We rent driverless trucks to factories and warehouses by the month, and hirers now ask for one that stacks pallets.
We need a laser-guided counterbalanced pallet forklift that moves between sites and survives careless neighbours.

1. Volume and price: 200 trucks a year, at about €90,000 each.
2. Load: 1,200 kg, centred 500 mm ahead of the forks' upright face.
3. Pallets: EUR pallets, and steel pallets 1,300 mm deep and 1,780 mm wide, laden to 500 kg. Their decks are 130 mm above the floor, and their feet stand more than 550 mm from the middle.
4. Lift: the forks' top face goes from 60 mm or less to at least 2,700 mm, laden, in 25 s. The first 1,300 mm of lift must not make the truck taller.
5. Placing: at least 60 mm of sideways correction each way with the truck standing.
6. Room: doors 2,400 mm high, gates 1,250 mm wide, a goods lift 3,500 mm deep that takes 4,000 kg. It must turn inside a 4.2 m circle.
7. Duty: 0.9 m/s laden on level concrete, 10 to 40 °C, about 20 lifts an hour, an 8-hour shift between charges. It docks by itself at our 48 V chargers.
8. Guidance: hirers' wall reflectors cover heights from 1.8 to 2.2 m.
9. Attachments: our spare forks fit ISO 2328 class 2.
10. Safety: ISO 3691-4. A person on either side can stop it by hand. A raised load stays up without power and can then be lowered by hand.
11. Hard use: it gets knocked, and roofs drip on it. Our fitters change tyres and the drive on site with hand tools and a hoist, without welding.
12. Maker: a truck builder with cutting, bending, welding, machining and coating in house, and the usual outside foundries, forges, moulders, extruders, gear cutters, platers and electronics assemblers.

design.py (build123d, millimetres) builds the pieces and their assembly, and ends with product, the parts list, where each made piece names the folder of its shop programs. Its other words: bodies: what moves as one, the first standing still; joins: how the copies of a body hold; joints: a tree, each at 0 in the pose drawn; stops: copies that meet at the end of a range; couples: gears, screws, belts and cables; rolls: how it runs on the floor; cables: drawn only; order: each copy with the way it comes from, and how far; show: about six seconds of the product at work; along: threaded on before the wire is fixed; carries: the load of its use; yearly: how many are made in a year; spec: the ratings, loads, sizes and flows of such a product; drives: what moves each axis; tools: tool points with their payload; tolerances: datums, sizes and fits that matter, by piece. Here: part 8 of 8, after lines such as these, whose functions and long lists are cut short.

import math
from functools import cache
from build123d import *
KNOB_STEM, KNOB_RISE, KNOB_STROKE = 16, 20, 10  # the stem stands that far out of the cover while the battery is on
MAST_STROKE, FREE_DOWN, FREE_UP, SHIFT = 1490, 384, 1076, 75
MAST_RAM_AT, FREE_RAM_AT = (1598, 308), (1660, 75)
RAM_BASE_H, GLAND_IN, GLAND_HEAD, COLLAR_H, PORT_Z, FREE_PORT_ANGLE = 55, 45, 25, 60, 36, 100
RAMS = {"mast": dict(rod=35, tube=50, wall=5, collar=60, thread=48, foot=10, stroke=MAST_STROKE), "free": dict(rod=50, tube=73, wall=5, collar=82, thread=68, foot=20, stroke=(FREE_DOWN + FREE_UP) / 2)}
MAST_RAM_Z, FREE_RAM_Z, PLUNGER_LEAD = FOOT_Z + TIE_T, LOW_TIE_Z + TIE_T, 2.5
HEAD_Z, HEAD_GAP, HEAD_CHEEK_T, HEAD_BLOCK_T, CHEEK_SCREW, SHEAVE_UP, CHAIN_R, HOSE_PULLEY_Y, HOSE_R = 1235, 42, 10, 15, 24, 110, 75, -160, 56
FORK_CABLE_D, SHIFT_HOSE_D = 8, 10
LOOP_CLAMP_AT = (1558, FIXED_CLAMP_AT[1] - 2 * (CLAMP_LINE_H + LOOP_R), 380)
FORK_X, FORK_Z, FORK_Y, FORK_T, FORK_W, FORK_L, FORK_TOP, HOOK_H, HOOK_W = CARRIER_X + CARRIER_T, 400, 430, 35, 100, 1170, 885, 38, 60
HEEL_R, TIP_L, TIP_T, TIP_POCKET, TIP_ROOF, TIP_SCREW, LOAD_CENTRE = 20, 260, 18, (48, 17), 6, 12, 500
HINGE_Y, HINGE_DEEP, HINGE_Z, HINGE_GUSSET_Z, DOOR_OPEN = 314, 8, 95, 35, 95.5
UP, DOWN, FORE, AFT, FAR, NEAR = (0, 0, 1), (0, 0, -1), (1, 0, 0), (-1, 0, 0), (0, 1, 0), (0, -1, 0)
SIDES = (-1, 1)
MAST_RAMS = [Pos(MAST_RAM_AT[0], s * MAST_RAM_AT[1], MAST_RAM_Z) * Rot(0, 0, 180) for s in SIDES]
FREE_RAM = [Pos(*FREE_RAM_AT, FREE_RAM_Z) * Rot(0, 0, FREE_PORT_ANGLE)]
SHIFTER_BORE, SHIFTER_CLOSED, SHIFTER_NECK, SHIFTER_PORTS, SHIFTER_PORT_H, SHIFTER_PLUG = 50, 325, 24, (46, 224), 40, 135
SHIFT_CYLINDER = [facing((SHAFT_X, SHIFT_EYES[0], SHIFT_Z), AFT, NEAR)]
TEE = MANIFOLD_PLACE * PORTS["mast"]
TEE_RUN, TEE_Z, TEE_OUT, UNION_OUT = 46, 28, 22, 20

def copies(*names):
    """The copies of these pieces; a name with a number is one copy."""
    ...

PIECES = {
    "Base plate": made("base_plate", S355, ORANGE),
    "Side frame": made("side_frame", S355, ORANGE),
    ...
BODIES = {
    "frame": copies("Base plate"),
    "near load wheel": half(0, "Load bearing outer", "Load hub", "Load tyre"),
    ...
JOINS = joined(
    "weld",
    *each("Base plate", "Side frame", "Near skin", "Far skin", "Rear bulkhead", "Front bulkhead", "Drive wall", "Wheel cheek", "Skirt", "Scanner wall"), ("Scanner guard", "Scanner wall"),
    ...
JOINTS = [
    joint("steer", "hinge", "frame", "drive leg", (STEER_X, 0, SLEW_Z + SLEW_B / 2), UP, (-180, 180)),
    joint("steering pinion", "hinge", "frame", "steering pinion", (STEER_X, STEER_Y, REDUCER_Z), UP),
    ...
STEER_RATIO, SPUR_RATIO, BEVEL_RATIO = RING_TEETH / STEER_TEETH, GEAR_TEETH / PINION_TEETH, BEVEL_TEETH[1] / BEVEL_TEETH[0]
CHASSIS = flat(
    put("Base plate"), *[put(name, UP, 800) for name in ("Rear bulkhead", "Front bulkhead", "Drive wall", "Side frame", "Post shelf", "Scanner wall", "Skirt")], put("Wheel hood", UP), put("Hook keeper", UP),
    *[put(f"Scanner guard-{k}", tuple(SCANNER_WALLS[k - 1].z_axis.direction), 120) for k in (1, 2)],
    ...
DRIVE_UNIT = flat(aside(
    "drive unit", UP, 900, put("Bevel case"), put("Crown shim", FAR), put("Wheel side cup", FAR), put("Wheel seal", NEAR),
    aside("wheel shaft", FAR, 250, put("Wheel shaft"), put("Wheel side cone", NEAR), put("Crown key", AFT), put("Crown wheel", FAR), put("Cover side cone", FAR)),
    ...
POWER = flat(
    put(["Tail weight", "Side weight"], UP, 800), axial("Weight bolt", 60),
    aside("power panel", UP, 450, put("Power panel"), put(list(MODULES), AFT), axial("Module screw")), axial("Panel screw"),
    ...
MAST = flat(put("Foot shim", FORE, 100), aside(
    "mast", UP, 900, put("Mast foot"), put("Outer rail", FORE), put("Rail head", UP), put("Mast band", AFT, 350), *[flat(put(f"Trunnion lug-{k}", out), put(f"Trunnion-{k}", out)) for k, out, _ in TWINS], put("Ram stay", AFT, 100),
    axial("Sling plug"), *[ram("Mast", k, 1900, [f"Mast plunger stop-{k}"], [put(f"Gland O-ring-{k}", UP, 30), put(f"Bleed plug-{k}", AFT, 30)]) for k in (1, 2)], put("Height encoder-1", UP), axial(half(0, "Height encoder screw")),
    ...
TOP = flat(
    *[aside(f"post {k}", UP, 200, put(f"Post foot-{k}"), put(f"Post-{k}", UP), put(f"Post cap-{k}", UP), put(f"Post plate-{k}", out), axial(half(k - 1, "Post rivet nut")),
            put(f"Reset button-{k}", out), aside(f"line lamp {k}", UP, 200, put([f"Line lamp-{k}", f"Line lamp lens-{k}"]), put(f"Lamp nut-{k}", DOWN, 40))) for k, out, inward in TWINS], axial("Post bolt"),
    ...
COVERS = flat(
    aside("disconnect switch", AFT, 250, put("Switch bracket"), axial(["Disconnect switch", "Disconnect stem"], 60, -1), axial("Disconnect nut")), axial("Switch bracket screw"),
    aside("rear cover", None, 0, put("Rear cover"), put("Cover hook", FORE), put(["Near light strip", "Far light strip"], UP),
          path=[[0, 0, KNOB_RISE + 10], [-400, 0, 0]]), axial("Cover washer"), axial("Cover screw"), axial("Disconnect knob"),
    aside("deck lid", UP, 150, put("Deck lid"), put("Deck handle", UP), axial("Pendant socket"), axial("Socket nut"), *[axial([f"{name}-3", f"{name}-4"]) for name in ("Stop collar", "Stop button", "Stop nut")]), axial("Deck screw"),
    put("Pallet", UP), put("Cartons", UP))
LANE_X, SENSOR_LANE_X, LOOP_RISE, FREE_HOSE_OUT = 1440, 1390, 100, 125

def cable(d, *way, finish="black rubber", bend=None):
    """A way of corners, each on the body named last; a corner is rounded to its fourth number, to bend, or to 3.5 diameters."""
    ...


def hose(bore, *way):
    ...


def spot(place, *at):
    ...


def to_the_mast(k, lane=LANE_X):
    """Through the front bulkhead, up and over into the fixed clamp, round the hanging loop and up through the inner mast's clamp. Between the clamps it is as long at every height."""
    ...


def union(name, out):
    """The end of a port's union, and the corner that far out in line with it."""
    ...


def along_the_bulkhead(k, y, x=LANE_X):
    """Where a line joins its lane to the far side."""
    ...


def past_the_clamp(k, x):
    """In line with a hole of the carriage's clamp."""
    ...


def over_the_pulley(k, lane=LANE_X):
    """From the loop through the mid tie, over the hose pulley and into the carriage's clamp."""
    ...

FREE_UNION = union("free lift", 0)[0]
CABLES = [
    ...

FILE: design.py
    hose(6, spot(TEE, 0, 0, TEE_RUN), spot(TEE, 0, 0, TEE_RUN + 45), (1400, -MAST_RAM_AT[1], 280), (1400, -MAST_RAM_AT[1], MAST_RAM_Z + PORT_Z), spot(MAST_RAMS[0], 45, 0, PORT_Z)),
    hose(6, spot(TEE, -TEE_OUT, 0, TEE_Z), spot(TEE, -TEE_OUT - 130, 0, TEE_Z), (1460, -110, 320), (1460, -110, MAST_RAM_Z + PORT_Z), (1460, MAST_RAM_AT[1], MAST_RAM_Z + PORT_Z), spot(MAST_RAMS[1], 45, 0, PORT_Z)),
    hose(10, FREE_UNION, along_the_bulkhead(3, FREE_UNION[1], FREE_UNION[0]), *to_the_mast(3, FREE_UNION[0]), spot(FREE_RAM[0], FREE_HOSE_OUT, 0, LOOP_CLAMP_AT[2] + LOOP_RISE - FREE_RAM_Z),
         spot(FREE_RAM[0], FREE_HOSE_OUT, 0, PORT_Z), spot(FREE_RAM[0], RAMS["free"]["tube"] / 2 + 20, 0, PORT_Z)),
    *[cable(SHIFT_HOSE_D, *start, *over_the_pulley(k), *end, *[spot(SHIFT_CYLINDER[0], port, 0, SHIFTER_PORT_H + out) for out in (38, 0)])
      for k, start, port, end in (
          (1, [*union("shift in", 45), (1250, -300, 360), along_the_bulkhead(1, -300, 1250), along_the_bulkhead(1, -300)], SHIFTER_PORTS[0], [past_the_clamp(1, 1780), (1780, -120, 645), (1728, 50, 645), (1722, 136, 610)]),
          (2, [*union("shift out", 30), (1465, -250, 630), along_the_bulkhead(2, -250, 1465), along_the_bulkhead(2, -100)], SHIFTER_PORTS[1], [past_the_clamp(2, 1780), (1786, -90, 628), (1722, -42, 628)]))],
]


def free_ram(rise):
    """The chain and the hoses roll their wheels as the ram rises."""
    return {"free ram": rise, "chain wheel": -math.degrees(rise / CHAIN_R), "hose pulley": -math.degrees(rise / HOSE_R)}


product = {
    "name": "Laser-guided counterbalanced pallet forklift, 1200 kg",
    "yearly": 200,
    "pieces": PIECES,
    "bodies": BODIES,
    "joins": JOINS,
    "joints": JOINTS,
    "stops": [
        {"joint": "mast", "at": 0, "between": ["Mast plunger stop-1", "Mast ram base-1"]}, {"joint": "mast", "at": MAST_STROKE, "between": ["Mast plunger stop-1", "Mast ram gland-1"]},
        {"joint": "free ram", "at": -FREE_DOWN / 2, "between": ["Free ram piston-1", "Free ram base-1"]}, {"joint": "free ram", "at": FREE_UP / 2, "between": ["Free ram piston-1", "Free ram gland-1"]},
        *[{"joint": "side shift", "at": s * SHIFT, "between": ["Shift rod-1", "Shift barrel-1"]} for s in SIDES],
        *[{"joint": "disconnect", "at": at, "between": ["Disconnect stem-1", "Disconnect switch-1"]} for at in (-KNOB_STROKE, 0)],
        {"joint": "box door", "at": 0, "between": ["Box door-1", "Box face-1"]}, {"joint": "box door", "at": DOOR_OPEN, "between": ["Hinge neck-1", "Box face-1"]}],
    "couples": [
        {"follows": "steering pinion", "drive": "steer", "ratio": -STEER_RATIO, "between": ["Steering pinion-1", "Ring gear-1"]},
        {"follows": "bevel shaft", "drive": "traction", "ratio": -BEVEL_RATIO, "between": ["Bevel pinion-1", "Crown wheel-1"]},
        {"follows": "motor shaft", "drive": "bevel shaft", "ratio": -SPUR_RATIO, "between": ["Drive pinion-1", "Spur gear-1"]},
        {"follows": "free lift", "drive": "free ram", "ratio": 2, "cable": True}],  # the leaf chain is the first of the cables
    "rolls": {"along": list(FORE), "wheels": [["traction", "Drive tyre-1"], ["near load wheel", "Load tyre-1"], ["far load wheel", "Load tyre-2"]], "driven_by": "traction"},
    "drives": [
        {"joint": "traction", "by": ["Traction motor frame-1", "Traction motor rotor-1"], "rated": 125, "peak": 375, "speed": 500, "brake": True, "with": "steer"},  # 5 N m x 28 x 0.9; 1 m/s
        {"joint": "steer", "by": ["Steering reducer-1", "Steering shaft-1"], "rated": 250, "peak": 740, "speed": 83},  # 1.27 N m x 35 x 6.18 x 0.92
        {"joint": "mast", "by": ["Mast ram tube-1", "Mast plunger-1"], "rated": 19200, "peak": 20100, "speed": 130, "brake": True},  # two 35 mm plungers
        {"joint": "free ram", "by": ["Free ram tube-1", "Free ram piston-1"], "rated": 31100, "peak": 32600, "speed": 80, "brake": True},  # a 63 mm piston; the chain doubles its travel
        {"joint": "side shift", "by": ["Shift barrel-1", "Shift rod-1"], "rated": 14700, "peak": 15400, "speed": 60}],  # the rod side of 50/25; the rated load asks 7.4 kN
    "tools": [{"on": "Fork blade-1", "at": [FORK_X + FORK_T + LOAD_CENTRE, 0, FORK_Z + FORK_T], "payload_kg": 1200}],
    "carries": [{"on": copies("Fork blade"), "newtons": 11800}],
    # The lid is screwed to the spur case over a mandrel in both pinion bearing seats, and the two dowel holes are reamed through both; they stay a pair.
    "tolerances": {"together": [["Spur case", "Gearbox lid"]]},
    "cables": CABLES,
    "order": CHASSIS + POWER + DRIVE_UNIT + MAST + TOP + COVERS,
    "show": [
        {"move": {"traction": 360}, "seconds": 1.5}, {"move": free_ram(FREE_UP / 2), "seconds": 1.5}, {"move": {"mast": MAST_STROKE}, "seconds": 2}, {"move": {"side shift": SHIFT}, "seconds": 0.6}, {"move": {"side shift": 0}, "seconds": 0.6},
        {"move": {"mast": 0}, "seconds": 1}, {"move": free_ram(0), "seconds": 1}, {"move": {"steer": 90}, "seconds": 0.8}, {"move": {"steer": 0}, "seconds": 0.6}, {"move": {"traction": 0}, "seconds": 1.2}],
    "spec": {
        "grams": 2000000,
        "volts": 48, "watts": 5000,
        "flows": [{"of": "oil", "bar": 125, "in": list(spot(ram, RAMS[name]["tube"] / 2 + 17, 0, PORT_Z)), "out": list(spot(ram, 10, 0, PORT_Z + 5)), "bore": 6} for name, ram in (("mast", MAST_RAMS[0]), ("free", FREE_RAM[0]))]},
}
